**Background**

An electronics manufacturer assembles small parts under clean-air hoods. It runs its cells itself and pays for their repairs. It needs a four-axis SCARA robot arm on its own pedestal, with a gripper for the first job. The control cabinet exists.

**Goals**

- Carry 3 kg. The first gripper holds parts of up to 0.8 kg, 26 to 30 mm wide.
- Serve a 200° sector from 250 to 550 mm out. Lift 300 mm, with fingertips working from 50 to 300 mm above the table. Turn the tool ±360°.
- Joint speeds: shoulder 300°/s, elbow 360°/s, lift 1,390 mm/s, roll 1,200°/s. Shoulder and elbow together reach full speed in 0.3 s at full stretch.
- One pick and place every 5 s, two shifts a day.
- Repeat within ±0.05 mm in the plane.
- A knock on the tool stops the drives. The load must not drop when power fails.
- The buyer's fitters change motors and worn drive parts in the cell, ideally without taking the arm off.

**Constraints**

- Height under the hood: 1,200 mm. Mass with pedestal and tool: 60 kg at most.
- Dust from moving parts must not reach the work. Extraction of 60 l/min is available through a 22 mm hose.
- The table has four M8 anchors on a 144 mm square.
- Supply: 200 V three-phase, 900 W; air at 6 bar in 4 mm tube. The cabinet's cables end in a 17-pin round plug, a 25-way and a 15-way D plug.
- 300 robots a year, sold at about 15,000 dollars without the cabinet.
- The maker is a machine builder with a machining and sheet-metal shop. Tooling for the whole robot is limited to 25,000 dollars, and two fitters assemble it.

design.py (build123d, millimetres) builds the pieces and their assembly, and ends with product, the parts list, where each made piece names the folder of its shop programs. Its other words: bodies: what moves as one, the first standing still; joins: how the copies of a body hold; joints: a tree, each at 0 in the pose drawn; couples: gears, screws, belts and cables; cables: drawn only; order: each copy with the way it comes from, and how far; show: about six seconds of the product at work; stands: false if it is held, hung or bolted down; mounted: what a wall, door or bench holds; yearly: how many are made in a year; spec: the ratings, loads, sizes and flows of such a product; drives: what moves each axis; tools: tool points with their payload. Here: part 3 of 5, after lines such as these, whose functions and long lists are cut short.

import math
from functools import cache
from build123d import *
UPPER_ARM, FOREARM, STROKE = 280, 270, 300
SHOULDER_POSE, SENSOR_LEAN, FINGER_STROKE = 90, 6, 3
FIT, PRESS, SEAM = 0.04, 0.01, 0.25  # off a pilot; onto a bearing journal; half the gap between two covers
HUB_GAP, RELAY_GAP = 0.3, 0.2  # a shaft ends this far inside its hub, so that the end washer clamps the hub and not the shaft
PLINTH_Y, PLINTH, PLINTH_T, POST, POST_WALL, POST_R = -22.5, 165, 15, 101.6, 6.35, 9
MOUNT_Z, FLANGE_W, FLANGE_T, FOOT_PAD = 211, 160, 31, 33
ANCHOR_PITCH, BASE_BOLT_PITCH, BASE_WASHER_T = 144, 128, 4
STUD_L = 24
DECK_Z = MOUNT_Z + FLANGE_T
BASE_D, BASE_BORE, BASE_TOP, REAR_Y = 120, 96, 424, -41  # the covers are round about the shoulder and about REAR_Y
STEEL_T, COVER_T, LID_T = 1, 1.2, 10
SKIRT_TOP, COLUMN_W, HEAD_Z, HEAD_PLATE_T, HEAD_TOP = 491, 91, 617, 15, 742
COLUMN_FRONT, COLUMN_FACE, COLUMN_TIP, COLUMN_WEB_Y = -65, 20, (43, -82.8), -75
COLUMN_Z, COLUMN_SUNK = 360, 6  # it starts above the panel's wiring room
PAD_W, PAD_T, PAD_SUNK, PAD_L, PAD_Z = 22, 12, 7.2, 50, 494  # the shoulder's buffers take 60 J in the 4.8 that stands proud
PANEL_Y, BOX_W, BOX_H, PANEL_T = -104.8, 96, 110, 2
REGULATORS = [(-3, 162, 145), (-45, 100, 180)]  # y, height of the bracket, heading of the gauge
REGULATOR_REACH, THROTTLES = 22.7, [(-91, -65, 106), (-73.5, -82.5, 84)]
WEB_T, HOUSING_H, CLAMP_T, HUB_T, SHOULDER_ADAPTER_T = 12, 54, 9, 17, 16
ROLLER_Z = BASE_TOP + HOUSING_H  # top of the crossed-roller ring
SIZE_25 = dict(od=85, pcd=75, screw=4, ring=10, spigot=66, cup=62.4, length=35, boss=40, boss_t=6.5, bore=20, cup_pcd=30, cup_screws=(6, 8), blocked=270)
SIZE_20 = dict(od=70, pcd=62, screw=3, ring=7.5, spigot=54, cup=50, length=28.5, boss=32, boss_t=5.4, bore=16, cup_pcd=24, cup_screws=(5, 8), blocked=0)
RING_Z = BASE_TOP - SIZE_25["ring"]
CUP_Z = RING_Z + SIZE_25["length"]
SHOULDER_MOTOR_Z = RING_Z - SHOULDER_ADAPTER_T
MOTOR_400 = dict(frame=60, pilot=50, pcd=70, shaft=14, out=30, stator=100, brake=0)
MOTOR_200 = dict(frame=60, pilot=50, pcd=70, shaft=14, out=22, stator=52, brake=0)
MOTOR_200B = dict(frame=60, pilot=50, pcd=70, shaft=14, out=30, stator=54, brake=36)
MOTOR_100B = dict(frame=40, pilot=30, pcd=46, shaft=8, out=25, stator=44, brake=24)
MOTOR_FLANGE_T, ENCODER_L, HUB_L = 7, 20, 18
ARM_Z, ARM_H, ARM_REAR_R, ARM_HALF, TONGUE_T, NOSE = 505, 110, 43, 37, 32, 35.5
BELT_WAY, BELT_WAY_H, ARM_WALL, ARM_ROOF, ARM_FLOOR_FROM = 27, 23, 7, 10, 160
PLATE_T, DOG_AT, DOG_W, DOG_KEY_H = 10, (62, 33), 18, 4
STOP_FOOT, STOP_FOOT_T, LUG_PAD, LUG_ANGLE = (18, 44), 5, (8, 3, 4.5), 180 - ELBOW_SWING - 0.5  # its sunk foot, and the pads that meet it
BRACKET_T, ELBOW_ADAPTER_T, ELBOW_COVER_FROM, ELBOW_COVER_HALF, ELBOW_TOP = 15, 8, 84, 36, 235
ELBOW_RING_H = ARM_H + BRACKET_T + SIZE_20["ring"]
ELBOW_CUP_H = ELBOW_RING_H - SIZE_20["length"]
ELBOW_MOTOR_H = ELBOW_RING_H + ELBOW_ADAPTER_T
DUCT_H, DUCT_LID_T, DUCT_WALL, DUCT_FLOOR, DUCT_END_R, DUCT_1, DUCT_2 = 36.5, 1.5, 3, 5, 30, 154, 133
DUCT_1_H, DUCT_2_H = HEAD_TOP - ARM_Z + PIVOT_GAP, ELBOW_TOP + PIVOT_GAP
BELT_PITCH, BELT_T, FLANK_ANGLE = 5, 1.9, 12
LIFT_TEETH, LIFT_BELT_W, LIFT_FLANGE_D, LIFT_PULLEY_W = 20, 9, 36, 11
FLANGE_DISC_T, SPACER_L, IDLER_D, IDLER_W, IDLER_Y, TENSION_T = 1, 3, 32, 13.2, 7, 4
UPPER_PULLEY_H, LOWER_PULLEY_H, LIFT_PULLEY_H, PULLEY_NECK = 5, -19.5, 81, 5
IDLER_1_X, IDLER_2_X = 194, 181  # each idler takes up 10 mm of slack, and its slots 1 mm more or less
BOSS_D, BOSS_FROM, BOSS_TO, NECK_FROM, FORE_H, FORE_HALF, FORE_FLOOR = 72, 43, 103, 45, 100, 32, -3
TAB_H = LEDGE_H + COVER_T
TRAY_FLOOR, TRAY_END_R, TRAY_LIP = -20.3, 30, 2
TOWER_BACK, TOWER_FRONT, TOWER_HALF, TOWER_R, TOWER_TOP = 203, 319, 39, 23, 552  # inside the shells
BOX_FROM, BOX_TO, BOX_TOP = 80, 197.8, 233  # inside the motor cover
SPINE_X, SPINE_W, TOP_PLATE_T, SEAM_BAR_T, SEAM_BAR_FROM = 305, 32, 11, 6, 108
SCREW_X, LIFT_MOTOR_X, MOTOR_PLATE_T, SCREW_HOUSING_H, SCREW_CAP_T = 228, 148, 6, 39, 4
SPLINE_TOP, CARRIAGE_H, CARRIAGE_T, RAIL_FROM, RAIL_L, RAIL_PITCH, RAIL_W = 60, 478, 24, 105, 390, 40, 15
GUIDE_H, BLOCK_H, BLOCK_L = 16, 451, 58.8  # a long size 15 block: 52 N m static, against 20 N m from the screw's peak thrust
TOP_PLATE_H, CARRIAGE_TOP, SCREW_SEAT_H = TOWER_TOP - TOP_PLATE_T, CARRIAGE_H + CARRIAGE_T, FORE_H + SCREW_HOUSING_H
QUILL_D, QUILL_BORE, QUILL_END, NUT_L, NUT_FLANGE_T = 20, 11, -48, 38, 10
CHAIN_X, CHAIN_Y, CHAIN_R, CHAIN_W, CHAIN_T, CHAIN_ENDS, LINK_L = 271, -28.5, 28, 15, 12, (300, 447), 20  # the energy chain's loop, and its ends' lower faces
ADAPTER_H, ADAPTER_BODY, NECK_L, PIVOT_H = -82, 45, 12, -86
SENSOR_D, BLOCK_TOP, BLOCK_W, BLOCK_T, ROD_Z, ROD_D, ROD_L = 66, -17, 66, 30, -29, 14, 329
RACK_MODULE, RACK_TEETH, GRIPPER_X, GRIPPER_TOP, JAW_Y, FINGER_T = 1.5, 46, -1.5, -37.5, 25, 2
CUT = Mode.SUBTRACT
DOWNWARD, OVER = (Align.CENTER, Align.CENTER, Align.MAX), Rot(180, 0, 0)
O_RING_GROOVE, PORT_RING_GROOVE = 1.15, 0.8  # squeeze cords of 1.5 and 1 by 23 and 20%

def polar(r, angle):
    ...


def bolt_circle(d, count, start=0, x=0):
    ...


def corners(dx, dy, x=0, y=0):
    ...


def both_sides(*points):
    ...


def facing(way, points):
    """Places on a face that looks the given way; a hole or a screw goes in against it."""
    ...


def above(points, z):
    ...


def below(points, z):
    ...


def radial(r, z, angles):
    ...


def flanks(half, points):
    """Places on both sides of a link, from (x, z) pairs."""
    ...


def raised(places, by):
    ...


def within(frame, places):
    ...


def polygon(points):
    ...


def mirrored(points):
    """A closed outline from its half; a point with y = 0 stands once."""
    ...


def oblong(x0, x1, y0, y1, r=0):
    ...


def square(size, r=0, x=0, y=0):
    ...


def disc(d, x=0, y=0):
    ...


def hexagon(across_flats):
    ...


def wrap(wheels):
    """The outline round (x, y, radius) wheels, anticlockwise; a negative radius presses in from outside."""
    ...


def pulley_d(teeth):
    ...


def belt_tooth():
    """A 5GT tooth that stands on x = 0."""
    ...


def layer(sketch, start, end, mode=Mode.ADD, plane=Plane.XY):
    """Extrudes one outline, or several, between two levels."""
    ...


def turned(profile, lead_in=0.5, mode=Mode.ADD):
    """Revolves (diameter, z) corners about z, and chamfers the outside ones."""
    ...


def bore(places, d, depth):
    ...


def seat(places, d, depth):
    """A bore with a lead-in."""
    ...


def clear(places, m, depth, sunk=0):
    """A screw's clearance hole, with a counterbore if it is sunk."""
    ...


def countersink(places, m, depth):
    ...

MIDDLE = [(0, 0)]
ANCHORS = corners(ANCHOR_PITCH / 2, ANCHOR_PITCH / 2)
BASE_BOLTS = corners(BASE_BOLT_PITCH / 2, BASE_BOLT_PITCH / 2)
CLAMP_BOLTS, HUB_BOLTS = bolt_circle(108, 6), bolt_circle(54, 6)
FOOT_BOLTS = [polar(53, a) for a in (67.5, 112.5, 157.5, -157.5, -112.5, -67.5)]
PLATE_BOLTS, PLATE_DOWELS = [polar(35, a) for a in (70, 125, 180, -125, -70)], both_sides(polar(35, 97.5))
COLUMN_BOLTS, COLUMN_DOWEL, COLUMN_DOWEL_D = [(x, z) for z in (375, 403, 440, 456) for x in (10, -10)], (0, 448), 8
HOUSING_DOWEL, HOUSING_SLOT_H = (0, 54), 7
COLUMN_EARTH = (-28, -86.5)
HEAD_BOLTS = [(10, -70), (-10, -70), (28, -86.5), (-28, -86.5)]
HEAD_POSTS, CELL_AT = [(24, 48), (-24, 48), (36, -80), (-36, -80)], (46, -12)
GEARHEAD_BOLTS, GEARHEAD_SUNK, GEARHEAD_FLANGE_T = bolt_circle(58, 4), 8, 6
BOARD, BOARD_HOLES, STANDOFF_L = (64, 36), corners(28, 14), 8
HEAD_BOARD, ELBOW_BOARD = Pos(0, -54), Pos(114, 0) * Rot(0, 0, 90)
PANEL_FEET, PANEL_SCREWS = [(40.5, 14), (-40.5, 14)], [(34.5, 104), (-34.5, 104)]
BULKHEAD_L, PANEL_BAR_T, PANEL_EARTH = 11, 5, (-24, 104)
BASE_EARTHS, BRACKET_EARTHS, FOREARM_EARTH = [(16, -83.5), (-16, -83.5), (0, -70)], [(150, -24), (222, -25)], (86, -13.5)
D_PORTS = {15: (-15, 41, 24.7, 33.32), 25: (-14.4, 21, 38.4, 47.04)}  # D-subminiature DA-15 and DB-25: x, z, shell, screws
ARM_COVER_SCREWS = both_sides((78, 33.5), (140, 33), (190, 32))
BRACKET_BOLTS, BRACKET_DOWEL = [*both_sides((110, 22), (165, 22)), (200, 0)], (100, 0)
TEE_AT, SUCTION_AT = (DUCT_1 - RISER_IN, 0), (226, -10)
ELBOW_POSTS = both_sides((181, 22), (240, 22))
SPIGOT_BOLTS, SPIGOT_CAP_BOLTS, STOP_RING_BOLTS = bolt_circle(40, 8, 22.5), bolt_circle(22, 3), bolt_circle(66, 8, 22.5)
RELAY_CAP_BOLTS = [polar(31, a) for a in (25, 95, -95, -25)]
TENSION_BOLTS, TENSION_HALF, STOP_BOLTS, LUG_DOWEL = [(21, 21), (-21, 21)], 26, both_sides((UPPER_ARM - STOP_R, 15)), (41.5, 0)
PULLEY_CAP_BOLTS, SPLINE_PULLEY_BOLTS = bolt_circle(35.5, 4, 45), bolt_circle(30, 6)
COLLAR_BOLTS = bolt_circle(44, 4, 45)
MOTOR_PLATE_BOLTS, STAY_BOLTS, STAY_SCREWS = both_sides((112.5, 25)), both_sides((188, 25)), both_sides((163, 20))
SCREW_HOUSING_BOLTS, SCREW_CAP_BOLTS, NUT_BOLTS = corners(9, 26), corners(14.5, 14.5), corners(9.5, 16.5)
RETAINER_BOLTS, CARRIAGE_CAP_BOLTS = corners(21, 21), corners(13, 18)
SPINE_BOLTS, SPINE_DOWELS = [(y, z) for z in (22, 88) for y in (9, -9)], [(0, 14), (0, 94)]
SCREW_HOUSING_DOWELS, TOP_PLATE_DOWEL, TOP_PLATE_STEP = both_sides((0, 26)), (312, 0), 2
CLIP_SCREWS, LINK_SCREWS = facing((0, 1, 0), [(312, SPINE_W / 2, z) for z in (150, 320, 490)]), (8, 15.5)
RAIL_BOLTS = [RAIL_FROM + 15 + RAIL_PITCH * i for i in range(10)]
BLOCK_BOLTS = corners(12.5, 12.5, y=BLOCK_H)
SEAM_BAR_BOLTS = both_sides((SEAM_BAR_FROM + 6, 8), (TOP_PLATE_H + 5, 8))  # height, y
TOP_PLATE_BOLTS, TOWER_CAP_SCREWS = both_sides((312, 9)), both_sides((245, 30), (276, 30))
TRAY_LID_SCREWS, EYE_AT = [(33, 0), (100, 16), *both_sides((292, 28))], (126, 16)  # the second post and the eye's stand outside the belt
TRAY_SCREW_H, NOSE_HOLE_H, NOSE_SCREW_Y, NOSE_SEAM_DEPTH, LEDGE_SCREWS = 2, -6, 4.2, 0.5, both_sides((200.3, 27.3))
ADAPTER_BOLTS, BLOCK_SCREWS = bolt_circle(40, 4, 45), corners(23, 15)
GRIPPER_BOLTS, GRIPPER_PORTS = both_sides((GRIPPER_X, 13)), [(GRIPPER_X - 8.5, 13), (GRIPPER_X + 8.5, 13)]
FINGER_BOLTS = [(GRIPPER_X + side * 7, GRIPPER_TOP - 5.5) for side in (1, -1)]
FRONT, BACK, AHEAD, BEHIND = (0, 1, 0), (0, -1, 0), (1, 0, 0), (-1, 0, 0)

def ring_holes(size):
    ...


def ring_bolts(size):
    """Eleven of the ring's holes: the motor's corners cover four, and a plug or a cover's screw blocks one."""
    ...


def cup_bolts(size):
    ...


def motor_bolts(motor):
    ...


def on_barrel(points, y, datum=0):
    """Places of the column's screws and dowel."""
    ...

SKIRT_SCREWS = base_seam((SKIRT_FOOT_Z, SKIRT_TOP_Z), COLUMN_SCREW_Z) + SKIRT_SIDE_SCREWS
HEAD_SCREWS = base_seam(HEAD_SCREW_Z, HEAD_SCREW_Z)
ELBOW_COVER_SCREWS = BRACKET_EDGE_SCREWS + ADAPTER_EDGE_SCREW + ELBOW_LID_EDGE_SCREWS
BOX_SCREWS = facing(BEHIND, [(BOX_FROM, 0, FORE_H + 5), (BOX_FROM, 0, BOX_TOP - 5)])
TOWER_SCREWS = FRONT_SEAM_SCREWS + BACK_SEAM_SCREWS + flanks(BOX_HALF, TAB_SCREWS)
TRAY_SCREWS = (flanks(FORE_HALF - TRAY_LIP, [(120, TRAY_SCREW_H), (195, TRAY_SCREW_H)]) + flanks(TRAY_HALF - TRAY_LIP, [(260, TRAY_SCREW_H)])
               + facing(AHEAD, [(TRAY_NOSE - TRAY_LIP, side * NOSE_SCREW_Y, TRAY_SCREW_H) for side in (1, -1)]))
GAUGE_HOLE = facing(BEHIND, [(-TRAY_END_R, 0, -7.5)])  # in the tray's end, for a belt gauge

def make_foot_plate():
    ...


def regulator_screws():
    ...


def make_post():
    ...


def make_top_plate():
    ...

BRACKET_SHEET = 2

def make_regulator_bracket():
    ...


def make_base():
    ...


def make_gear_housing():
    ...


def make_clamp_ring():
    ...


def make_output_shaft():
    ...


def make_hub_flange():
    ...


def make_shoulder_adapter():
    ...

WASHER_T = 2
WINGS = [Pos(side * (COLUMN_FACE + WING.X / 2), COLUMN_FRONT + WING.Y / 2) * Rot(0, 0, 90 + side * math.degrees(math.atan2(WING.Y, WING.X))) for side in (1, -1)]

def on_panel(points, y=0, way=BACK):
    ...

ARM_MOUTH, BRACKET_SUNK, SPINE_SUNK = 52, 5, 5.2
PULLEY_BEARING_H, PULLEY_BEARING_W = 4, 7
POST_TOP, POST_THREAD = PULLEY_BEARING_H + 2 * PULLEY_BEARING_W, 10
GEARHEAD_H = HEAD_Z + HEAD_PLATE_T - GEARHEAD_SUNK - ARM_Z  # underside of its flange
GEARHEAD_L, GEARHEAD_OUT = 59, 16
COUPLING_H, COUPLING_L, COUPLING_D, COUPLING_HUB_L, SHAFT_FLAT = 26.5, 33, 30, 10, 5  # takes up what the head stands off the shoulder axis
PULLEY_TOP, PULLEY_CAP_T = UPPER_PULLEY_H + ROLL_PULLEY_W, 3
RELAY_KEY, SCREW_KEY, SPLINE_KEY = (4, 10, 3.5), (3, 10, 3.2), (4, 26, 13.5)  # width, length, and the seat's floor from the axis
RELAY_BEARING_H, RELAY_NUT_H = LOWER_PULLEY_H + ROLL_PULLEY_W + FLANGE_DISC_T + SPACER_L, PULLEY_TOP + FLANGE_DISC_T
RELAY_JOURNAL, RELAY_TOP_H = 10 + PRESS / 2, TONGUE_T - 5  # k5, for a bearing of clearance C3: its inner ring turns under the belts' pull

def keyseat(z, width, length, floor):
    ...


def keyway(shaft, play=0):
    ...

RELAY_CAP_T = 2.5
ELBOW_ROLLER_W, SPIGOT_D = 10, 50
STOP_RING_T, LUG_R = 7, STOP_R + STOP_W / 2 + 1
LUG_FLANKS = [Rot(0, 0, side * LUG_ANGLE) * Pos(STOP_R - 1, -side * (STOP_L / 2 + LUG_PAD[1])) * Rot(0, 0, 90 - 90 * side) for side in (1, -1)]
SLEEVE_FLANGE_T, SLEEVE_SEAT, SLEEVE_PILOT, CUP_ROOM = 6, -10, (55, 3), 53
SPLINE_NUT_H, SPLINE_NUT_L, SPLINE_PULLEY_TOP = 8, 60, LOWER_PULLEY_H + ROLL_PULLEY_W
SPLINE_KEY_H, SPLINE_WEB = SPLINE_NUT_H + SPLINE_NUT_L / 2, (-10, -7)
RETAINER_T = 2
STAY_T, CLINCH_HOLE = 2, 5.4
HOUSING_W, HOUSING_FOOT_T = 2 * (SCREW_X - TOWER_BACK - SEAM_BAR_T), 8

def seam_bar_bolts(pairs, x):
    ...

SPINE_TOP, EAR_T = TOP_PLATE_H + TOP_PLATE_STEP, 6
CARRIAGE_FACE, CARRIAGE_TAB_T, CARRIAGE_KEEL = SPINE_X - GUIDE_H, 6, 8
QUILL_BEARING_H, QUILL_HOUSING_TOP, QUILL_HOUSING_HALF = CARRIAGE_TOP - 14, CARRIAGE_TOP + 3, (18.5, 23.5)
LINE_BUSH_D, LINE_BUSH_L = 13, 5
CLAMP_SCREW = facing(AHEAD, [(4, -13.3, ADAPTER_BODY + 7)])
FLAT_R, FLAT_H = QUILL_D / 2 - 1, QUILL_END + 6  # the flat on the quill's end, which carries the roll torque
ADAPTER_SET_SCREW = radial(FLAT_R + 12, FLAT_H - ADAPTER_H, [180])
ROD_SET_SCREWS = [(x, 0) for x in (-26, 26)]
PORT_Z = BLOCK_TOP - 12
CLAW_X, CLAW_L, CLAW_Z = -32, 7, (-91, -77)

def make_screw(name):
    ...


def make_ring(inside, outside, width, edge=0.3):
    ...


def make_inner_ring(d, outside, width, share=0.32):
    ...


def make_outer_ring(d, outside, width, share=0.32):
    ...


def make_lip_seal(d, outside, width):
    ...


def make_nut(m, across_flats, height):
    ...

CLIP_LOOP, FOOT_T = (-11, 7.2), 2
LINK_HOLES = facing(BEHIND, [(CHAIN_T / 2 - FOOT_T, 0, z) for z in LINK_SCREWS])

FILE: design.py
@cache
def make_chain_end():
    with BuildPart() as link:  # its tail is open, and the lines are tied to it
        x, y = CHAIN_T / 2, CHAIN_W / 2
        layer(oblong(-x, x, -y, y), 0, LINK_L)
        layer(oblong(1 - x, x - FOOT_T, 2.5 - y, y - 2.5), 0, LINK_L, CUT)
        layer(oblong(-x, 0, 2.5 - y, y - 2.5), 3, LINK_L, CUT)
        countersink(LINK_HOLES, 3, FOOT_T)
    return link.part


CELL_D, CELL_L, CELL_H, CELL_CLIP_T = 14.5, 50.5, 10.5, 3


def make_backup_cell():
    with BuildPart() as cell:
        layer(disc(CELL_D, 0, CELL_H), -CELL_L / 2, CELL_L / 2, plane=Plane.XZ)
    return cell.part


def make_cell_clip():
    with BuildPart() as clip:
        layer(oblong(-6, 6, -8, 8), 0, CELL_H - 4)
        layer(disc(CELL_D + 2.4, 0, CELL_H), -8, 8, plane=Plane.XZ)
        layer([disc(CELL_D, 0, CELL_H), oblong(-6, 6, CELL_H, 2 * CELL_H)], -8, 8, CUT, Plane.XZ)
        bore(above(MIDDLE, CELL_H), 7, CELL_H - CELL_CLIP_T)
        countersink(above(MIDDLE, CELL_CLIP_T), 3, CELL_CLIP_T)
    return clip.part


HOSE_STEM, NOZZLE_D, FITTING_L, BRANCH_H = 7, 2, 21, 17
TEE_H = BRANCH_H + FITTING_L


def make_exhaust_fitting():
    with BuildPart() as fitting:
        turned([(16, 0), (21, 0), (21, -13), (14, -13), (14, -25), (8, -25), (8, -12), (16, -12)])
    return fitting.part


@cache
def make_hose_tee():
    with BuildPart() as tee:  # swivels on its stem, whose nozzle leaves most of the flow to the branch
        turned([(NOZZLE_D, -HOSE_STEM), (10, -HOSE_STEM), (10, 0), (13, 0), (13, TEE_H), (8, TEE_H), (8, TEE_H - 14), (6, TEE_H - 14), (6, 4), (NOZZLE_D, 4)])
        layer(disc(12, 0, BRANCH_H), 4, FITTING_L, plane=Plane.YZ)
        mouth = facing(AHEAD, [(FITTING_L, 0, BRANCH_H)])
        bore(mouth, 8, 14)
        bore(mouth, 5, FITTING_L)
    return tee.part


COUPLING_SCREW, TONGUE = radial(COUPLING_D / 2, COUPLING_HUB_L / 2, [0]), (8, 6)


@cache
def make_coupling_hub():
    with BuildPart() as hub:
        (width, high), top = TONGUE, COUPLING_HUB_L
        layer(disc(COUPLING_D), 0, top + high)
        layer([oblong(-20, 20, side * width / 2, side * 20) for side in (1, -1)], top, top + high, CUT)
        seat(below(MIDDLE, 0), 12, top + high)
        bore(COUPLING_SCREW, 5, 10)
    return hub.part


def make_coupling_disc():
    with BuildPart() as slider:
        (width, high), low, top = TONGUE, COUPLING_HUB_L + 0.1, COUPLING_L - COUPLING_HUB_L - 0.1
        turned([(14, low), (COUPLING_D, low), (COUPLING_D, top), (14, top)], 0.3)
        layer(oblong(-20, 20, -width / 2, width / 2), low, low + high, CUT)
        layer(oblong(-width / 2, width / 2, -20, 20), top - high, top, CUT)
    return slider.part


LUG_T, LUG_REACH, LUG_H, LOCK_WASHER_T = 0.8, 8, 8, 0.6


@cache
def make_earth_lug():
    with BuildPart() as lug:
        layer(wrap([(0, 0, 4), (LUG_REACH, 0, 2)]), 0, LUG_T)
        layer(disc(3.6, LUG_REACH), LUG_T, LUG_H)
        bore(above(MIDDLE, LUG_T), 4.3, LUG_T)
    return lug.part


@cache
def make_locknut(m, nose, outside, height):
    with BuildPart() as nut:
        turned([(m, 0), (nose, 0), (nose, 0.8), (outside, 0.8), (outside, height), (m, height)], 0.2)
        layer([Rot(0, 0, 90 * i) * oblong(outside / 2 - 1.5, outside, -1.5, 1.5) for i in range(4)], 0.8, height, CUT)
    return nut.part


@cache
def make_spacer(m, across_flats, length):
    with BuildPart() as spacer:
        layer(hexagon(across_flats), 0, length)
        layer(disc(m), -1.5 * m, 0)
        bore(above(MIDDLE, length), m, min(10, length - 1.5))
    return spacer.part


@cache
def make_dowel(d, length):
    with BuildPart() as pin:
        turned([(0, 0), (d, 0), (d, length), (0, length)], 0.1 * d)
    return pin.part


@cache
def make_stud(m, length):
    with BuildPart() as stud:
        turned([(0, -length), (m, -length), (m, 0), (0, 0)])
    return stud.part


@cache
def make_key(width, length, floor):
    with BuildPart() as key:
        layer(oblong(-width / 2, width / 2, -length / 2, length / 2, width / 2), floor, floor + width, plane=Plane.YZ)
    return key.part


@cache
def make_pad():
    with BuildPart() as pad:
        layer(oblong(-PAD_SUNK, PAD_T - PAD_SUNK, -PAD_W / 2, PAD_W / 2, 0.5), 0, PAD_L)
    return pad.part


@cache
def make_lug_pad():
    with BuildPart() as pad:
        width, thick, high = LUG_PAD
        layer(oblong(-width / 2, width / 2, 0, thick), 0, high)
    return pad.part


@cache
def make_finger_pad():
    with BuildPart() as pad:  # pushed over the claw's edge, which lies on y = 0
        half = FINGER_T / 2
        layer(oblong(-4, 4, -2.5, 4, 1), *CLAW_Z)
        layer(oblong(-half, half, 0, 4), *CLAW_Z, CUT)
    return pad.part


@cache
def make_screw_eye():
    with BuildPart() as eye:
        turned([(0, -6), (3, -6), (3, 0), (5.5, 0), (5.5, 1), (2, 1), (2, 2.5), (0, 2.5)], 0)
        with Locations(Pos(0, 0, 8) * Rot(90, 0, 0)):
            Torus(6, 0.8)
    return eye.part


def motor_outline(motor, notched):
    with BuildSketch() as outline:
        add(square(motor["frame"], 0.28 * motor["frame"] - (0 if motor["frame"] > 50 else 5)))
        if notched:
            for x, y in motor_bolts(motor):
                add(square(20, 4, x + math.copysign(6, x), y + math.copysign(6, y)), mode=CUT)
    return outline.sketch.face()


def make_stator(motor):
    """Flange on z = 0, shaft downward."""
    with BuildPart() as case:
        length, half = motor["stator"], motor["frame"] / 2
        layer(motor_outline(motor, False), 0, MOTOR_FLANGE_T)
        layer(motor_outline(motor, True), MOTOR_FLANGE_T, length)
        layer(disc(motor["pilot"] - FIT), -3, 0)
        layer(oblong(-half - 8, -half, -9, 9, 1), length - 22, length - 6)  # power socket
        clear(above(motor_bolts(motor), MOTOR_FLANGE_T), 4, MOTOR_FLANGE_T)
        bore(above(MIDDLE, length), motor["shaft"] + 3.2, length + 3)
        bore(above(MIDDLE, length - 8), half + 2, length - 18)
    return case.part


def make_rotor(motor):
    with BuildPart() as rotor:
        d, out, length, drum = motor["shaft"], motor["out"], motor["stator"], motor["frame"] / 2 + 1
        end, key = length + motor["brake"] + 8, 5 if d > 10 else 3
        turned([(0, -out), (d - FIT / 2, -out), (d - FIT / 2, HUB_L - out), (d + 3, HUB_L - out), (d + 3, 10.2), (drum, 10.2), (drum, length - 8.2), (d + 3, length - 8.2), (d + 3, end), (0, end)], 0.3)
        layer(oblong(0, d / 2 + 0.4 * key, -key / 2, key / 2), 1 - out, HUB_L - 1 - out)
        if d > 10:
            bore(below(MIDDLE, -out), 5, 12.5)
    return rotor.part


def make_brake(motor):
    with BuildPart() as brake:
        top = motor["stator"] + motor["brake"]
        layer(motor_outline(motor, True), motor["stator"], top)
        bore(above(MIDDLE, top), motor["shaft"] + 3.4, motor["brake"])
    return brake.part


def make_encoder(motor):
    with BuildPart() as encoder:
        foot, d = motor["stator"] + motor["brake"], min(40, motor["frame"] - 4)
        turned([(motor["shaft"] + 3.4, foot), (d, foot), (d, foot + ENCODER_L), (0, foot + ENCODER_L), (0, foot + 9), (motor["shaft"] + 3.4, foot + 9)], 1)
        layer(oblong(-d / 2 - 5, 3 - d / 2, -7, 7, 1), foot + 3, foot + 13)  # signal socket
    return encoder.part


def o_ring_levels(size):
    return O_RING_GROOVE / 2, size["ring"] - O_RING_GROOVE / 2


def make_circular_spline(size):
    """Motor side on z = 0, cup upward; a spigot and an O-ring groove on each face."""
    with BuildPart() as ring:
        t, spigot, groove = size["ring"], size["spigot"] - FIT, size["spigot"] + 4
        turned([(size["cup"] + 0.4, -2), (spigot, -2), (spigot, O_RING_GROOVE), (groove, O_RING_GROOVE), (groove, 0), (size["od"], 0), (size["od"], t), (groove, t),
                (groove, t - O_RING_GROOVE), (spigot, t - O_RING_GROOVE), (spigot, t + 2), (size["cup"] + 0.4, t + 2)], 0.2)
        clear(above(ring_holes(size), t), size["screw"], t)
    return ring.part


def make_flexspline(size):
    with BuildPart() as cup:
        d, top, boss = size["cup"], size["length"], size["boss"]
        turned([(d - 1.2, 0), (d, 0), (d, top - 2.5), (boss, top - 2.5), (boss, top), (size["bore"], top), (size["bore"], top - size["boss_t"]), (boss, top - size["boss_t"]),
                (boss, top - 3.2), (d - 1.2, top - 3.2)], 0)
        clear(above(cup_bolts(size), top), size["cup_screws"][0], size["boss_t"])
    return cup.part


def make_wave_generator(size):
    with BuildPart() as cam:
        d, t, end = size["cup"] - 1.4, size["ring"], HUB_L + HUB_GAP - 4
        turned([(14, -4), (24, -4), (24, 0.5), (d, 0.5), (d, t), (24, t), (24, end), (14, end)], 0.3)
        layer(keyway(14), -4, end, CUT)
    return cam.part


def make_gearhead_case():
    with BuildPart() as case:
        top = GEARHEAD_FLANGE_T
        turned([(12.2, -GEARHEAD_L), (42, -GEARHEAD_L), (42, -7), (44 - FIT, -7), (44 - FIT, 0), (68, 0), (68, top), (30, top), (30, -47), (12.2, -47)])
        clear(above(GEARHEAD_BOLTS, top), 4, top)
        bore(above(motor_bolts(MOTOR_100B), top), 4, top + 3)
    return case.part


def make_gearhead_input():
    with BuildPart() as hub:
        top = GEARHEAD_FLANGE_T - MOTOR_100B["out"] + HUB_L
        turned([(0, -30), (29.6, -30), (29.6, -21), (18, -21), (18, top), (8, top), (8, top - HUB_L - 0.5), (0, top - HUB_L - 0.5)])
        layer(keyway(8), top - HUB_L - 0.5, top, CUT)
    return hub.part


def make_gearhead_output():
    with BuildPart() as shaft:
        end = -GEARHEAD_L - GEARHEAD_OUT
        turned([(0, end), (12 - FIT / 2, end), (12 - FIT / 2, -46.8), (29.6, -46.8), (29.6, -30.2), (0, -30.2)])
        layer(oblong(SHAFT_FLAT, 7, -6, 6), end, -GEARHEAD_L - 1, CUT)
    return shaft.part


def belt_wheels(teeth, span, idler_x, out):
    r = pulley_d(teeth) / 2 + out
    return [(0, 0, r), (span, 0, r)] + ([(idler_x, IDLER_Y, out - BELT_T - IDLER_D / 2)] if idler_x else [])


def make_belt(teeth, width, span, idler_x=None):
    with BuildPart() as belt:
        land = wrap(belt_wheels(teeth, span, idler_x, 0))
        layer(wrap(belt_wheels(teeth, span, idler_x, BELT_T)), 0, width)
        layer(land, 0, width, CUT)
        for run in land.edges().filter_by(GeomType.LINE):
            inward = Vector(0, 0, 1).cross(run % 0)
            inward *= 1 if land.is_inside(run @ 0.5 + inward) else -1
            layer([Plane(run @ (along / run.length), x_dir=inward, z_dir=(0, 0, 1)) * belt_tooth() for along in range(12, int(run.length) - 11, BELT_PITCH)], 0, width)
    return belt.part


def make_idler_stud():
    with BuildPart() as stud:
        end = -IDLER_W - 0.4
        turned([(0, end - 0.8), (12, end - 0.8), (12, end), (10, end), (10, -0.2), (12, -0.2), (12, 0), (5, 0), (5, TENSION_T - 0.2), (0, TENSION_T - 0.2)], 0)
    return stud.part


SCREW_END_H, SCREW_STEP_H = LIFT_PULLEY_H - FLANGE_DISC_T + HUB_GAP, LIFT_PULLEY_H + LIFT_PULLEY_W + FLANGE_DISC_T
SCREW_THREAD_TOP = SCREW_SEAT_H - 15  # 1 inside the lower bearing


def make_ball_screw():
    with BuildPart() as screw:  # 16 x 20, with a fixed end for 7001 bearings; M12 x 1 runs from them down to the pulley's step, so the locknut goes on from that end
        shoulder, top, end = SCREW_STEP_H, TOWER_TOP - 8.5, 10 - FIT / 2
        turned([(0, SCREW_END_H), (end, SCREW_END_H), (end, shoulder), (12, shoulder), (12, SCREW_SEAT_H), (16, SCREW_SEAT_H), (16, top - 3), (14, top - 3), (14, top), (end, top), (end, top + 7.5), (0, top + 7.5)], 0.2)
        keyseat(LIFT_PULLEY_H + LIFT_PULLEY_W / 2, *SCREW_KEY)
        bore(below(MIDDLE, SCREW_END_H), 5, 12)
    return screw.part


def make_ball_nut():
    with BuildPart() as nut:
        layer(disc(48), -NUT_FLANGE_T, 0)
        layer(oblong(-17, 17, -30, 30), -NUT_FLANGE_T, 0, Mode.INTERSECT)
        layer(disc(28), 0, NUT_L)
        bore(above(MIDDLE, NUT_L), 16.1, NUT_L + NUT_FLANGE_T)
        clear(above(NUT_BOLTS, 0), 5, NUT_FLANGE_T)
    return nut.part


def rail_section(play=0):
    half = RAIL_W / 2 + play
    return mirrored([(0, half), (-5, half), (-6, half - 1), (-7, half), (-9.5 - play, half)])


def make_rail():
    with BuildPart() as rail:
        layer(rail_section(), RAIL_FROM, RAIL_FROM + RAIL_L)
        clear(facing(BEHIND, [(-9.5, 0, z) for z in RAIL_BOLTS]), 3, 9.5, sunk=4.5)
    return rail.part


def make_guide_block():
    with BuildPart() as block:
        layer(oblong(-GUIDE_H, -4, -16, 16), -BLOCK_L / 2, BLOCK_L / 2)
        layer(rail_section(0.05), -BLOCK_L / 2, BLOCK_L / 2, CUT)
        bore(facing(BEHIND, [(-GUIDE_H, y, z - BLOCK_H) for y, z in BLOCK_BOLTS]), 3, 5)
    return block.part


QUILL_TOP = CARRIAGE_TOP + 9


def spline_grooves(d):
    return [disc(23.2 - d, *polar(10.5, angle)) for angle in (60, -60, 120, -120)]


def spline_section(d):
    with BuildSketch() as section:
        add(disc(d))
        add(spline_grooves(d), mode=CUT)
    return section.sketch.face()


def make_quill():
    with BuildPart() as quill:  # M17 x 1 at the top; this end goes through the nut first
        d, shoulder, plain, top = QUILL_D - FIT / 2, QUILL_BEARING_H, ADAPTER_H + ADAPTER_BODY + NECK_L, QUILL_TOP
        turned([(QUILL_BORE, QUILL_END), (d, QUILL_END), (d, shoulder), (17, shoulder), (17, top), (LINE_BUSH_D, top), (LINE_BUSH_D, top - LINE_BUSH_L), (QUILL_BORE, top - LINE_BUSH_L)], 0.8)
        layer(spline_grooves(d), plain, shoulder, CUT)
        layer(oblong(-QUILL_D, -FLAT_R, -6, 6), FLAT_H - 4, FLAT_H + 4, CUT)
    return quill.part


def make_spline_nut():
    with BuildPart() as nut:
        turned([(0, 0), (32, 0), (32, SPLINE_NUT_L), (0, SPLINE_NUT_L)])
        layer(spline_section(QUILL_D + 0.05), 0, SPLINE_NUT_L, CUT)
        keyseat(SPLINE_NUT_L / 2, *SPLINE_KEY)
    return nut.part


def make_sensor_stem():
    with BuildPart() as stem:
        top = ADAPTER_H - PIVOT_H
        turned([(0, -3), (45, -3), (45, top), (0, top)])
        with Locations(Pos(0, 0, -5)):
            Sphere(8)
        bore(above(ADAPTER_BOLTS, top), 3, 6)
    return stem.part


SWITCH_BOX, SENSOR_PORT = oblong(20, 36, 14, 36, 1.5), radial(SENSOR_D / 2, -10, [110])
PLUG_X, PLUG_TOP = -22, -27


def make_sensor_body():
    with BuildPart() as body:
        turned([(0, BLOCK_TOP), (SENSOR_D, BLOCK_TOP), (SENSOR_D, -2), (SENSOR_D - 6, 0), (48, 0), (48, -6), (17.5, -6), (17.5, -13.1), (0, -13.1)])
        layer(SWITCH_BOX, BLOCK_TOP + 1, -6.5)
        bore(below(BLOCK_SCREWS, BLOCK_TOP), 4, 7)
        bore(SENSOR_PORT, 5, 6)
    return body.part


def make_sensor_plug():
    with BuildPart() as plug:
        layer(oblong(-4, 4, 0, 7, 1), -20, 0)
        layer(oblong(-1.5, 1.5, 7, 8.5), -14, -3)  # latch
    return plug.part


GRIPPER_HALF, GRIPPER_T, GRIPPER_SUNK = JAW_Y - 4 - FINGER_STROKE, 16, 5


def jaw_guides(side):
    return [(GRIPPER_X + side * x, GRIPPER_TOP - GRIPPER_T / 2) for x in (5, -10)]


def make_gripper_body():
    with BuildPart() as body:
        layer(oblong(GRIPPER_X - 15.5, GRIPPER_X + 15.5, -GRIPPER_HALF, GRIPPER_HALF, 1), GRIPPER_TOP - GRIPPER_T, GRIPPER_TOP)
        for side in (1, -1):
            bore(facing((0, side, 0), [(x, side * GRIPPER_HALF, z) for x, z in jaw_guides(side)]), 4.05, 28)
        clear(below(GRIPPER_BOLTS, GRIPPER_TOP - GRIPPER_T), 3, GRIPPER_T, sunk=GRIPPER_SUNK)
        bore(above(GRIPPER_PORTS, GRIPPER_TOP), 2.5, 3)
    return body.part


@cache
def make_jaw():
    with BuildPart() as jaw:
        layer(oblong(GRIPPER_X - 13, GRIPPER_X + 13, JAW_Y - 4, JAW_Y), GRIPPER_TOP - GRIPPER_T + 1, GRIPPER_TOP - 1)
        layer([disc(4, x, z) for x, z in jaw_guides(1)], 4 - JAW_Y, 6, plane=Plane.XZ)
        bore(facing(FRONT, [(x, JAW_Y, z) for x, z in FINGER_BOLTS]), 3, 4)
    return jaw.part


@cache
def make_air_fitting():
    with BuildPart() as fitting:  # M5, for 4 mm tube
        turned([(2.5, -4), (5, -4), (5, 0), (7.6, 0), (7.6, 10), (4, 10), (4, 3), (2.5, 3)], 0.3)
    return fitting.part


@cache
def make_bulkhead():
    with BuildPart() as union:  # M8, for 4 mm tube at both ends
        turned([(4, -BULKHEAD_L), (8, -BULKHEAD_L), (8, 0), (9, 0), (9, 8), (4, 8)], 0.4)
        layer(hexagon(11), 0, 3)
        bore(above(MIDDLE, 3), 4, 3)
    return union.part


def make_power_connector():
    with BuildPart() as socket:  # M20 x 1.5 jam nut
        turned([(0, -15), (20, -15), (20, 0), (25, 0), (25, 12), (21, 12), (21, 6), (0, 6)])
        layer(square(26, 2), 0, 2.5)
        bore(above(corners(10.5, 10.5), 2.5), 2.6, 2.5)
        bore(above(bolt_circle(14, 12) + bolt_circle(6, 5), 6), 1.6, 4)
    return socket.part


def make_d_connector(ways):
    _, _, shell, apart = D_PORTS[ways]
    with BuildPart() as socket:  # behind the panel
        layer(oblong(-apart / 2 - 3, apart / 2 + 3, -6.2, 6.2, 1), -4, 0)
        layer(oblong(-shell / 2, shell / 2, -5, 5, 1), -10, -4)
        layer(polygon([(-shell / 2 + 1, -4, 2), (shell / 2 - 1, -4, 2), (shell / 2 + 0.3, 4, 2), (-shell / 2 - 0.3, 4, 2)]), 0, 6)
        rows = ((ways // 2 + 1, 1.4), (ways // 2, -1.4))
        bore(above([(2.77 * (i - (count - 1) / 2), y) for count, y in rows for i in range(count)], 6), 1.1, 4)
        bore(above([(side * apart / 2, 0) for side in (1, -1)], 0), 3, 4)
    return socket.part


REGULATOR_PORT_H, GAUGE_AT = 15, 12.5


@cache
def make_regulator_body():
    with BuildPart() as body:
        layer(square(25, 4), 4, 24)
        turned([(0, 24), (21, 24), (17, 28), (0, 28)], 0)
        layer(disc(11, 0, REGULATOR_PORT_H), -15, 15, plane=Plane.XZ)
        bore(flanks(15, [(0, REGULATOR_PORT_H)]) + facing(AHEAD, [(GAUGE_AT, 0, REGULATOR_PORT_H)]), 5, 6)
    return body.part


@cache
def make_regulator_knob():
    with BuildPart() as knob:  # with the M22 x 1 panel thread
        layer(square(27, 5), 0, 4)
        turned([(0, -33), (20, -33), (21, -12), (18, -12), (18, -8), (22, -8), (22, 0), (0, 0)], 0.8)
    return knob.part

@cache
def make_throttle():
    with BuildPart() as throttle:  # hangs in a 4 mm line
        turned([(4, -11), (8, -11), (8, -5), (9.5, -5), (9.5, 5), (8, 5), (8, 11), (4, 11)], 0.4)
        layer(disc(7), 3, 11, plane=Plane.XZ)
    return throttle.part


@cache
def make_gauge_case():
    with BuildPart() as case:
        turned([(0, -4), (5, -4), (5, 0), (11, 0), (11, 6), (29, 6), (29, 24), (24.6, 24), (24.6, 23), (26, 23), (26, 21), (0, 21)], 0.8)
    return case.part


@cache
def make_gauge_dial():
    with BuildPart() as dial:
        layer(disc(26), 21, 23)
        layer([Rot(0, 0, 27 * i - 45) * oblong(9.5, 12, -0.25, 0.25) for i in range(11)], 22.7, 23, CUT)
        layer(Rot(0, 0, 50) * mirrored([(-3, 0.8), (9, 0.2)]), 23, 23.5)
    return dial.part


# ================================================================ where the links stand
PLINTH_AT = Pos(0, PLINTH_Y, 0)
PANEL_AT = Pos(0, PANEL_Y, DECK_Z)
ARM = Pos(0, 0, ARM_Z) * Rot(0, 0, 90 + SHOULDER_POSE)
ELBOW = ARM * Pos(UPPER_ARM, 0, 0)
QUILL = ELBOW * Pos(FOREARM, 0, 0)
SCREW = ELBOW * Pos(SCREW_X, 0, 0)
TOOL = QUILL * Pos(0, 0, PIVOT_H) * Rot(0, SENSOR_LEAN, 0)


def lifted(frame, z, x=0, y=0):
    return frame * Pos(x, y, z)


WORLD = Location()
SHOULDER_MOTOR = Pos(0, 0, SHOULDER_MOTOR_Z) * Rot(0, 0, 90) * OVER
SHOULDER_GEAR = Pos(0, 0, RING_Z) * Rot(0, 0, 90)
SHOULDER_SEAL_AT = Pos(0, 0, ROLLER_Z + CLAMP_T) * OVER  # flush with the clamp ring, its lip down toward the grease
ELBOW_MOTOR, ELBOW_GEAR = lifted(ELBOW, ELBOW_MOTOR_H), lifted(ELBOW, ELBOW_RING_H) * OVER
LIFT_MOTOR = lifted(ELBOW, FORE_H + MOTOR_PLATE_T, LIFT_MOTOR_X)
GEARHEAD = lifted(ARM, GEARHEAD_H) * Rot(0, 0, 90)  # the motor's plugs face the front, where the harness never swings
ROLL_MOTOR = lifted(GEARHEAD, GEARHEAD_FLANGE_T)
HEAD_DECK, HEAD_LID_Z = HEAD_Z + HEAD_PLATE_T, HEAD_TOP - LID_T
BRACKET_TOP, ELBOW_LID_H, MOTOR_LID_H = ARM_H + BRACKET_T, ELBOW_TOP - LID_T, BOX_TOP - LID_T
DUCTS = {"upper arm": (lifted(ARM, DUCT_1_H), DUCT_1), "forearm": (lifted(ELBOW, DUCT_2_H), DUCT_2)}
BOARDS = {"base": Pos(0, 0, HEAD_DECK) * HEAD_BOARD, "upper arm": lifted(ARM, BRACKET_TOP) * ELBOW_BOARD}
TENSIONERS = [lifted(ARM, BELT_WAY_H, IDLER_1_X), lifted(ELBOW, FORE_FLOOR + 2, IDLER_2_X)]
IDLERS = [lifted(plate, -TENSION_T, 0, IDLER_Y) for plate in TENSIONERS]
BRACKETS_AT = [Pos(-POST / 2 - REGULATOR_REACH, y, z) * Rot(0, 0, 180) for y, z, _ in REGULATORS]
REGULATORS_AT = [Pos(-POST / 2 - REGULATOR_REACH, y, z) * Rot(0, 0, heading) for y, z, heading in REGULATORS]
GAUGES = [at * facing(AHEAD, [(GAUGE_AT, 0, REGULATOR_PORT_H)])[0] for at in REGULATORS_AT]
REGULATOR_FITTINGS = [at * flanks(15, [(0, REGULATOR_PORT_H)])[0] for at in REGULATORS_AT]
TOOL_FITTINGS = within(TOOL, SENSOR_PORT + facing(FRONT, [(x, BLOCK_W / 2, PORT_Z) for x, _ in GRIPPER_PORTS]))
STOP_PADS, LUG_PADS = raised(WINGS, PAD_Z), within(lifted(ELBOW, BOSS_FROM - STOP_RING_T), LUG_FLANKS)
FINGER_PADS = [lifted(TOOL, 0, CLAW_X - FINGER_T / 2, side * (JAW_Y - CLAW_L)) * Rot(0, 0, 90 - 90 * side) for side in (1, -1)]
COUPLING_HUBS = [lifted(ARM, COUPLING_H), lifted(ARM, COUPLING_H + COUPLING_L) * Rot(0, 0, 90) * OVER]
CLIPS = [ELBOW * Pos(screw.position) * Rot(-90, 0, 0) for screw in CLIP_SCREWS]
LIFT_DOWELS = (within(SCREW, above(SCREW_HOUSING_DOWELS, FORE_H - 6)) + within(ELBOW, facing(AHEAD, [(SPINE_X - 5, y, z) for y, z in SPINE_DOWELS]))
               + [lifted(ELBOW, SPINE_TOP - 6, *TOP_PLATE_DOWEL)])
LINKS = [lifted(ELBOW, z, CHAIN_X + side * CHAIN_R, CHAIN_Y) for z, side in zip(CHAIN_ENDS, (1, -1))]
CELL, TEE, SUCTION = Pos(*CELL_AT, HEAD_DECK), lifted(ARM, BRACKET_TOP, *TEE_AT), lifted(ELBOW, FORE_FLOOR + 9, *SUCTION_AT) * Rot(0, 0, 90)
ON_PANEL = lambda x, z, y=0: PANEL_AT * Pos(x, y, z) * Rot(90, 0, 0)
SHAFT_ENDS = [motor * Pos(0, 0, -size["out"]) * OVER for motor, size in ((SHOULDER_MOTOR, MOTOR_400), (ELBOW_MOTOR, MOTOR_200), (LIFT_MOTOR, MOTOR_200B))] + [lifted(SCREW, SCREW_END_H) * OVER]
HUB_ENDS = raised(SHAFT_ENDS, HUB_GAP)
DUCT_EARTHS = [lifted(frame, DUCT_FLOOR, length / 2) for frame, length in DUCTS.values()]
# Earth lugs: three on the base, then panel, column, arm duct, two on the elbow bracket, forearm duct and forearm
EARTHS = [place * Rot(0, 0, heading) for place, heading in zip(
    [*above(BASE_EARTHS, DECK_Z), ON_PANEL(*PANEL_EARTH, PANEL_T + PANEL_BAR_T) * OVER, *below([COLUMN_EARTH], COLUMN_Z), DUCT_EARTHS[0],
     *within(ARM, above(BRACKET_EARTHS, BRACKET_TOP)), DUCT_EARTHS[1], lifted(ELBOW, FORE_H, *FOREARM_EARTH)], (0, 180, -90, 90, -90, -90, 180, 180, -90, -70))]
EARTH_SCREWS = raised(EARTHS, LOCK_WASHER_T + LUG_T)
EYES = within(ELBOW, below([EYE_AT], TRAY_FLOOR - COVER_T)) + [TOOL * Pos(0, -BLOCK_W / 2, PORT_Z) * Rot(90, 0, 0) * Rot(0, 0, 90)]

# Bearings: designation, (bore, outside, width), bodies of the inner and the outer ring, places of the lower face
BEARINGS = {
    "Shoulder bearing": ("crossed-roller ring RB7013", (70, 100, 13, 0.42), "upper arm", "base", [Pos(0, 0, ROLLER_Z - 13)]),
    "Elbow bearing": ("crossed-roller ring RB3510UU, sealed on both sides", (35, 60, ELBOW_ROLLER_W, 0.42), "upper arm", "forearm", [lifted(ELBOW, BOSS_FROM)]),
    "Hub bearing": ("ball bearing 6807 ZZ", (35, 47, 7), "forearm", "upper arm", [lifted(ELBOW, ARM_H + SLEEVE_SEAT - 7)]),
    "Pulley bearing": ("BEARING 6902", (15, 28, PULLEY_BEARING_W), "upper arm", "shoulder pulley", [lifted(ARM, PULLEY_BEARING_H + z) for z in (0, PULLEY_BEARING_W)]),
    "Relay top bearing": ("BEARING 6800", (10, 19, 5), "relay", "upper arm", [lifted(ELBOW, RELAY_TOP_H)]),
    "Relay bearing": ("BEARING 6901", (12, 24, 6), "relay", "upper arm", [lifted(ELBOW, RELAY_BEARING_H)]),
    "Spline bearing": ("ball bearing 6808 ZZ", (40, 52, 7), "spline", "forearm", [QUILL, lifted(QUILL, SPLINE_TOP - 7)]),
    "Quill bearing": ("BEARING 6903", (17, 30, 7), "quill", "carriage", [lifted(QUILL, QUILL_BEARING_H + z) for z in (0, 7)]),
    "Thrust bearing": ("angular-contact ball bearing 7001", (12, 28, 8), "screw", "forearm", [lifted(SCREW, SCREW_SEAT_H - z) for z in (16, 8)]),
    "Screw top bearing": ("BEARING 6000", (10, 26, 8), "screw", "forearm", [lifted(SCREW, TOWER_TOP - 8.5)]),
}


def inner_rings(name):
    return [place * make_inner_ring(*BEARINGS[name][1]) for place in BEARINGS[name][4]]


def outer_rings(name):
    return [place * make_outer_ring(*BEARINGS[name][1]) for place in BEARINGS[name][4]]


def duct_screws(body, far):
    frame, length = DUCTS[body]
    return within(lifted(frame, 0, length * far), above(COLLAR_BOLTS, DUCT_FLOOR))


def duct_lid_screws(body):
    frame, length = DUCTS[body]
    return within(frame, above([(0, 0), (length, 0)], DUCT_H + DUCT_LID_T))


# Screws: size, body, places. Socket screws are of class 12.9; all screws, locknuts and idler studs are set with thread locker.
# Caps that stand off are drawn down crosswise: M3 to 0.8, M4 to 2, M5 to 4 and M6 to 10 N m
SCREWS = {
    "Regulator screw": ("ISO4762 M4x8", "base", within(PLINTH_AT, raised(regulator_screws(), BRACKET_SHEET))),
    "Base bolt": ("ISO4762 M10x50", "base", within(PLINTH_AT, above(BASE_BOLTS, DECK_Z + BASE_WASHER_T))),
    "Shoulder cup screw": ("ISO4762 M6x16", "upper arm", below(cup_bolts(SIZE_25), CUP_Z - SIZE_25["boss_t"])),
    "Shoulder ring screw": ("ISO4762 M4x32", "base", below(ring_bolts(SIZE_25), SHOULDER_MOTOR_Z)),
    "Shoulder motor screw": ("ISO4762 M4x16", "base", within(SHOULDER_MOTOR, above(motor_bolts(MOTOR_400), MOTOR_FLANGE_T))),
    "Shoulder shaft screw": ("ISO4762 M5x12", "shoulder rotor", raised(HUB_ENDS[:1], WASHER_T)),
    "Clamp screw": ("ISO4762 M5x70", "base", above(CLAMP_BOLTS, ROLLER_Z + CLAMP_T - 5.5)),
    "Hub screw": ("ISO4762 M6x20", "upper arm", within(ARM, above(HUB_BOLTS, -PLATE_T - 8.5))),
    "Column screw": ("ISO4762 M6x20", "base", on_barrel(COLUMN_BOLTS, COLUMN_WEB_Y + COLUMN_SUNK)),
    "Panel foot screw": ("ISO4762 M4x8", "base", within(PANEL_AT, above(PANEL_FEET, PANEL_T))),
    "Earth screw": ("ISO7045 M4x8", "base", EARTH_SCREWS[:3]),
    "Panel earth screw": ("ISO7045 M4x6", "base", EARTH_SCREWS[3:4]),
    "Column earth screw": ("ISO7045 M4x8", "base", EARTH_SCREWS[4:5]),
    "Arm duct earth screw": ("ISO7045 M4x6", "upper arm", EARTH_SCREWS[5:6]),
    "Bracket earth screw": ("ISO7045 M4x8", "upper arm", EARTH_SCREWS[6:8]),
    "Forearm duct earth screw": ("ISO7045 M4x6", "forearm", EARTH_SCREWS[8:9]),
    "Forearm earth screw": ("ISO7045 M4x8", "forearm", EARTH_SCREWS[9:]),
    "Clip screw": ("ISO7045 M3x8", "forearm", raised(CLIPS, FOOT_T)),
    "Fixed link screw": ("ISO10642 M3x8", "forearm", within(LINKS[0], LINK_HOLES)),
    "Moving link screw": ("ISO10642 M3x6", "carriage", within(LINKS[1], LINK_HOLES)),
    "Cell clip screw": ("ISO10642 M3x8", "base", raised([CELL], CELL_CLIP_T)),
    "Panel box screw": ("ISO7045 M4x8", "base", within(PANEL_AT, on_panel(PANEL_SCREWS, -COVER_T))),
    "Head screw": ("ISO4762 M5x20", "base", above(HEAD_BOLTS, HEAD_DECK - 5.5)),
    "Gearhead screw": ("ISO4762 M4x12", "base", within(GEARHEAD, above(GEARHEAD_BOLTS, GEARHEAD_FLANGE_T))),
    "Roll motor screw": ("ISO4762 M4x12", "base", within(ROLL_MOTOR, above(motor_bolts(MOTOR_100B), MOTOR_FLANGE_T))),
    "Pulley set screw": ("ISO4026 M5x10", "shoulder pulley", within(COUPLING_HUBS[0], COUPLING_SCREW)),
    "Gearhead set screw": ("ISO4026 M5x10", "shoulder pulley", within(COUPLING_HUBS[1], COUPLING_SCREW)),
    "Pulley cap screw": ("ISO4762 M3x8", "shoulder pulley", within(ARM, above(PULLEY_CAP_BOLTS, PULLEY_TOP + PULLEY_CAP_T))),
    "Post screw": ("ISO7380 M5x10", "upper arm", [lifted(ARM, POST_TOP + WASHER_T)]),
    "Relay end screw": ("ISO10642 M3x10", "relay", [lifted(ELBOW, LOWER_PULLEY_H) * OVER]),
    "Head board screw": ("ISO7045 M3x6", "base", within(BOARDS["base"], above(BOARD_HOLES, STANDOFF_L + 1.6))),
    "Head lid screw": ("ISO7380 M4x16", "base", above(HEAD_POSTS, HEAD_TOP)),
    "Base cover screw": ("ISO7045 M4x6", "base", raised(SKIRT_SCREWS, STEEL_T)),
    "Head cover screw": ("ISO7045 M4x6", "base", raised(HEAD_SCREWS, STEEL_T)),
    "Foot screw": ("ISO4762 M5x16", "upper arm", within(ARM, above(FOOT_BOLTS, 0))),
    "Plate screw": ("ISO4762 M5x16", "upper arm", within(ARM, below(PLATE_BOLTS, 5.5 - PLATE_T))),
    "Dog screw": ("ISO4762 M6x16", "upper arm", within(ARM, below(both_sides(DOG_AT), 6 - PLATE_T))),
    "Belt cover screw": ("ISO7380 M3x6", "upper arm", within(ARM, below(ARM_COVER_SCREWS, -STEEL_T))),
    "Arm tension screw": ("ISO4762 M4x8", "upper arm", within(TENSIONERS[0], below(TENSION_BOLTS, -TENSION_T))),
    "Stop block screw": ("ISO7380 M5x8", "upper arm", within(ARM, below(STOP_BOLTS, BELT_WAY_H))),
    "Relay cap screw": ("ISO10642 M3x8", "upper arm", within(ELBOW, below(RELAY_CAP_BOLTS, -RELAY_CAP_T))),
    "Spigot screw": ("ISO4762 M4x12", "upper arm", within(ELBOW, below(SPIGOT_BOLTS, BELT_WAY_H + 2.5))),
    "Spigot cap screw": ("ISO4762 M4x10", "upper arm", within(ELBOW, above(SPIGOT_CAP_BOLTS, BOSS_FROM + ELBOW_ROLLER_W + TENSION_T))),
    "Bracket screw": ("ISO4762 M6x20", "upper arm", within(ARM, above(BRACKET_BOLTS, BRACKET_TOP - BRACKET_SUNK))),
    "Elbow ring screw": ("ISO4762 M3x30", "upper arm", within(ELBOW, above(ring_bolts(SIZE_20), ELBOW_MOTOR_H - 5))),
    "Elbow motor screw": ("ISO4762 M4x14", "upper arm", within(ELBOW_MOTOR, above(motor_bolts(MOTOR_200), MOTOR_FLANGE_T))),
    "Elbow shaft screw": ("ISO4762 M5x12", "elbow rotor", raised(HUB_ENDS[1:2], WASHER_T)),
    "Elbow board screw": ("ISO7045 M3x6", "upper arm", within(BOARDS["upper arm"], above(BOARD_HOLES, STANDOFF_L + 1.6))),
    "Elbow lid screw": ("ISO7380 M4x16", "upper arm", within(ARM, above(ELBOW_POSTS, ELBOW_TOP))),
    "Elbow cover screw": ("ISO7045 M4x6", "upper arm", within(ARM, raised(ELBOW_COVER_SCREWS, COVER_T))),
    "Arm pivot screw": ("ISO4762 M3x10", "upper arm", duct_screws("upper arm", False)),
    "Arm duct screw": ("ISO4762 M3x25", "upper arm", duct_screws("upper arm", True)),
    "Arm duct lid screw": ("ISO4762 M4x6", "upper arm", duct_lid_screws("upper arm")),
    "Stop ring screw": ("ISO4762 M3x12", "forearm", within(ELBOW, below(STOP_RING_BOLTS, BOSS_FROM - STOP_RING_T))),
    "Elbow cup screw": ("ISO4762 M5x35", "forearm", within(ELBOW, above(cup_bolts(SIZE_20), ELBOW_CUP_H + SIZE_20["boss_t"]))),
    "Retainer screw": ("ISO4762 M3x8", "forearm", within(QUILL, above(RETAINER_BOLTS, SPLINE_TOP + RETAINER_T))),
    "Spline pulley screw": ("ISO4762 M3x8", "spline", within(QUILL, below(SPLINE_PULLEY_BOLTS, SPLINE_WEB[0]))),
    "Forearm tension screw": ("ISO4762 M4x10", "forearm", within(TENSIONERS[1], below(TENSION_BOLTS, -TENSION_T))),
    "Screw cap screw": ("ISO4762 M3x10", "forearm", within(SCREW, above(SCREW_CAP_BOLTS, SCREW_SEAT_H + SCREW_CAP_T))),
    "Screw housing screw": ("ISO4762 M4x16", "forearm", within(SCREW, above(SCREW_HOUSING_BOLTS, FORE_H + HOUSING_FOOT_T))),
    "Screw end screw": ("ISO4762 M5x12", "screw", raised(HUB_ENDS[3:], WASHER_T)),
    "Lift shaft screw": ("ISO4762 M5x12", "lift rotor", raised(HUB_ENDS[2:3], WASHER_T)),
    "Lift motor screw": ("ISO4762 M4x12", "forearm", within(LIFT_MOTOR, above(motor_bolts(MOTOR_200B), MOTOR_FLANGE_T))),
    "Motor plate screw": ("ISO4762 M4x14", "forearm", within(ELBOW, above(MOTOR_PLATE_BOLTS, FORE_H + MOTOR_PLATE_T))),
    "Stay screw": ("ISO4762 M4x16", "forearm", within(ELBOW, above(STAY_BOLTS, FORE_H + MOTOR_PLATE_T + STAY_T))),
    "Rail screw": ("ISO4762 M3x10", "forearm", within(ELBOW, facing(BEHIND, [(SPINE_X - 5, 0, z) for z in RAIL_BOLTS]))),
    "Spine screw": ("ISO4762 M5x16", "forearm", within(ELBOW, facing(AHEAD, [(TOWER_FRONT - SPINE_SUNK, y, z) for y, z in SPINE_BOLTS]))),
    "Carriage screw": ("ISO4762 M3x10", "carriage", within(ELBOW, facing(BEHIND, [(CARRIAGE_FACE - CARRIAGE_TAB_T, y, z) for y, z in BLOCK_BOLTS]))),
    "Carriage cap screw": ("ISO4762 M4x30", "carriage", within(QUILL, above(CARRIAGE_CAP_BOLTS, QUILL_HOUSING_TOP + RETAINER_T))),
    "Ball nut screw": ("ISO4762 M5x20", "carriage", within(SCREW, below(NUT_BOLTS, CARRIAGE_H - NUT_FLANGE_T))),
    "Tower plate screw": ("ISO4762 M5x16", "forearm", within(ELBOW, above(TOP_PLATE_BOLTS, TOWER_TOP - 5.5))),
    "Seam bar screw": ("ISO10642 M3x10", "forearm", within(ELBOW, seam_bar_bolts(SEAM_BAR_BOLTS, TOWER_BACK))),
    "Tower screw": ("ISO7045 M4x6", "forearm", within(ELBOW, raised(TOWER_SCREWS, COVER_T))),
    "Tower cap screw": ("ISO4762 M4x8", "forearm", within(ELBOW, above(TOWER_CAP_SCREWS, TOWER_TOP + COVER_T))),
    "Tray screw": ("ISO7045 M4x8", "forearm", within(ELBOW, raised(TRAY_SCREWS, TRAY_LIP))),
    "Gauge hole screw": ("ISO7045 M3x4", "forearm", within(ELBOW, GAUGE_HOLE)),
    "Ledge screw": ("ISO7045 M3x6", "forearm", within(ELBOW, above(LEDGE_SCREWS, TAB_H))),
    "Tray lid screw": ("ISO7380 M3x6", "forearm", within(ELBOW, below(TRAY_LID_SCREWS, TRAY_FLOOR - COVER_T))),
    "Motor lid screw": ("ISO7380 M4x14", "forearm", within(ELBOW, above(STAY_SCREWS, BOX_TOP))),
    "Motor cover screw": ("ISO7045 M4x6", "forearm", within(ELBOW, raised(BOX_SCREWS, COVER_T))),
    "Forearm pivot screw": ("ISO4762 M3x10", "forearm", duct_screws("forearm", False)),
    "Forearm duct screw": ("ISO4762 M3x25", "forearm", duct_screws("forearm", True)),
    "Forearm duct lid screw": ("ISO4762 M4x6", "forearm", duct_lid_screws("forearm")),
    "Adapter clamp screw": ("ISO4762 M4x12", "quill", within(lifted(QUILL, ADAPTER_H), CLAMP_SCREW)),
    "Adapter set screw": ("ISO4026 M6x12", "quill", within(lifted(QUILL, ADAPTER_H), ADAPTER_SET_SCREW)),
    "Adapter screw": ("ISO4762 M3x50", "quill", within(QUILL, above(ADAPTER_BOLTS, ADAPTER_H + ADAPTER_BODY))),
    "Block screw": ("ISO4762 M4x30", "tool", within(TOOL, below(BLOCK_SCREWS, BLOCK_TOP - BLOCK_T + 5))),
    "Rod set screw": ("ISO4026 M5x8", "tool", within(TOOL, below(ROD_SET_SCREWS, ROD_Z - ROD_D / 2 - 8 + FIT / 2))),
    "Gripper screw": ("ISO4762 M3x16", "tool", within(TOOL, below(GRIPPER_BOLTS, GRIPPER_TOP - GRIPPER_T + GRIPPER_SUNK))),
    "Right finger screw": ("ISO7380 M3x6", "right jaw", within(TOOL, flanks(JAW_Y + FINGER_T, FINGER_BOLTS)[::2])),
    "Left finger screw": ("ISO7380 M3x6", "left jaw", within(TOOL, flanks(JAW_Y + FINGER_T, FINGER_BOLTS)[1::2])),
}


def screws(name):
    size, _, places = SCREWS[name]
    return [place * make_screw(size) for place in places]


def each(shape, places):
    return [place * shape for place in places]


if __name__ == "__main__":
    assembly = Compound(children=[
        PLINTH_AT * make_foot_plate(),  # Foot plate
        lifted(PLINTH_AT, PLINTH_T) * make_post(),  # Post

        lifted(PLINTH_AT, MOUNT_Z - PLINTH_T) * make_top_plate(),  # Top plate
        *each(make_ring(8.4, 24, 2), within(PLINTH_AT, above(ANCHORS, PLINTH_T))),  # Anchor washer
        *each(make_stud(8, STUD_L), within(PLINTH_AT, above(ANCHORS, STUD_L))),  # Anchor stud
        *each(make_nut(8, 13, 6.8), within(PLINTH_AT, above(ANCHORS, PLINTH_T + 2))),  # Anchor nut
        *each(make_regulator_bracket(), BRACKETS_AT),  # Regulator bracket
        *each(make_regulator_body(), REGULATORS_AT),  # Regulator
        *each(make_regulator_knob(), REGULATORS_AT),  # Regulator knob
        *each(make_throttle(), [Pos(at) for at in THROTTLES]),  # Throttle
        *each(make_ring(22, 26, 4), raised(REGULATORS_AT, -4 - BRACKET_SHEET)),  # Regulator nut
        *each(make_gauge_case(), GAUGES),  # Gauge
        *each(make_gauge_dial(), GAUGES),  # Gauge dial
        *each(make_air_fitting(), REGULATOR_FITTINGS + TOOL_FITTINGS),  # Air fitting
        Pos(0, 0, MOUNT_Z) * make_base(),  # Base
        *each(make_ring(10.5, 28, BASE_WASHER_T), within(PLINTH_AT, above(BASE_BOLTS, DECK_Z))),  # Base washer
        Pos(*HOUSING_DOWEL, BASE_TOP - 6) * make_dowel(5, 12),  # Housing dowel
        Pos(0, 0, BASE_TOP) * make_gear_housing(),  # Gear housing
        Pos(0, 0, ROLLER_Z) * make_clamp_ring(),  # Clamp ring
        SHOULDER_SEAL_AT * make_lip_seal(75, 90, 8),  # Shoulder seal
        Pos(0, 0, CUP_Z) * make_output_shaft(),  # Output shaft
        Pos(0, 0, ROLLER_Z) * Rot(0, 0, 90 + SHOULDER_POSE) * make_hub_flange(),  # Hub flange
        Pos(0, 0, SHOULDER_MOTOR_Z) * make_shoulder_adapter(),  # Shoulder adapter
        Pos(0, 0, SHOULDER_MOTOR_Z + 5) * make_lip_seal(17, 28, 6),  # Motor seal
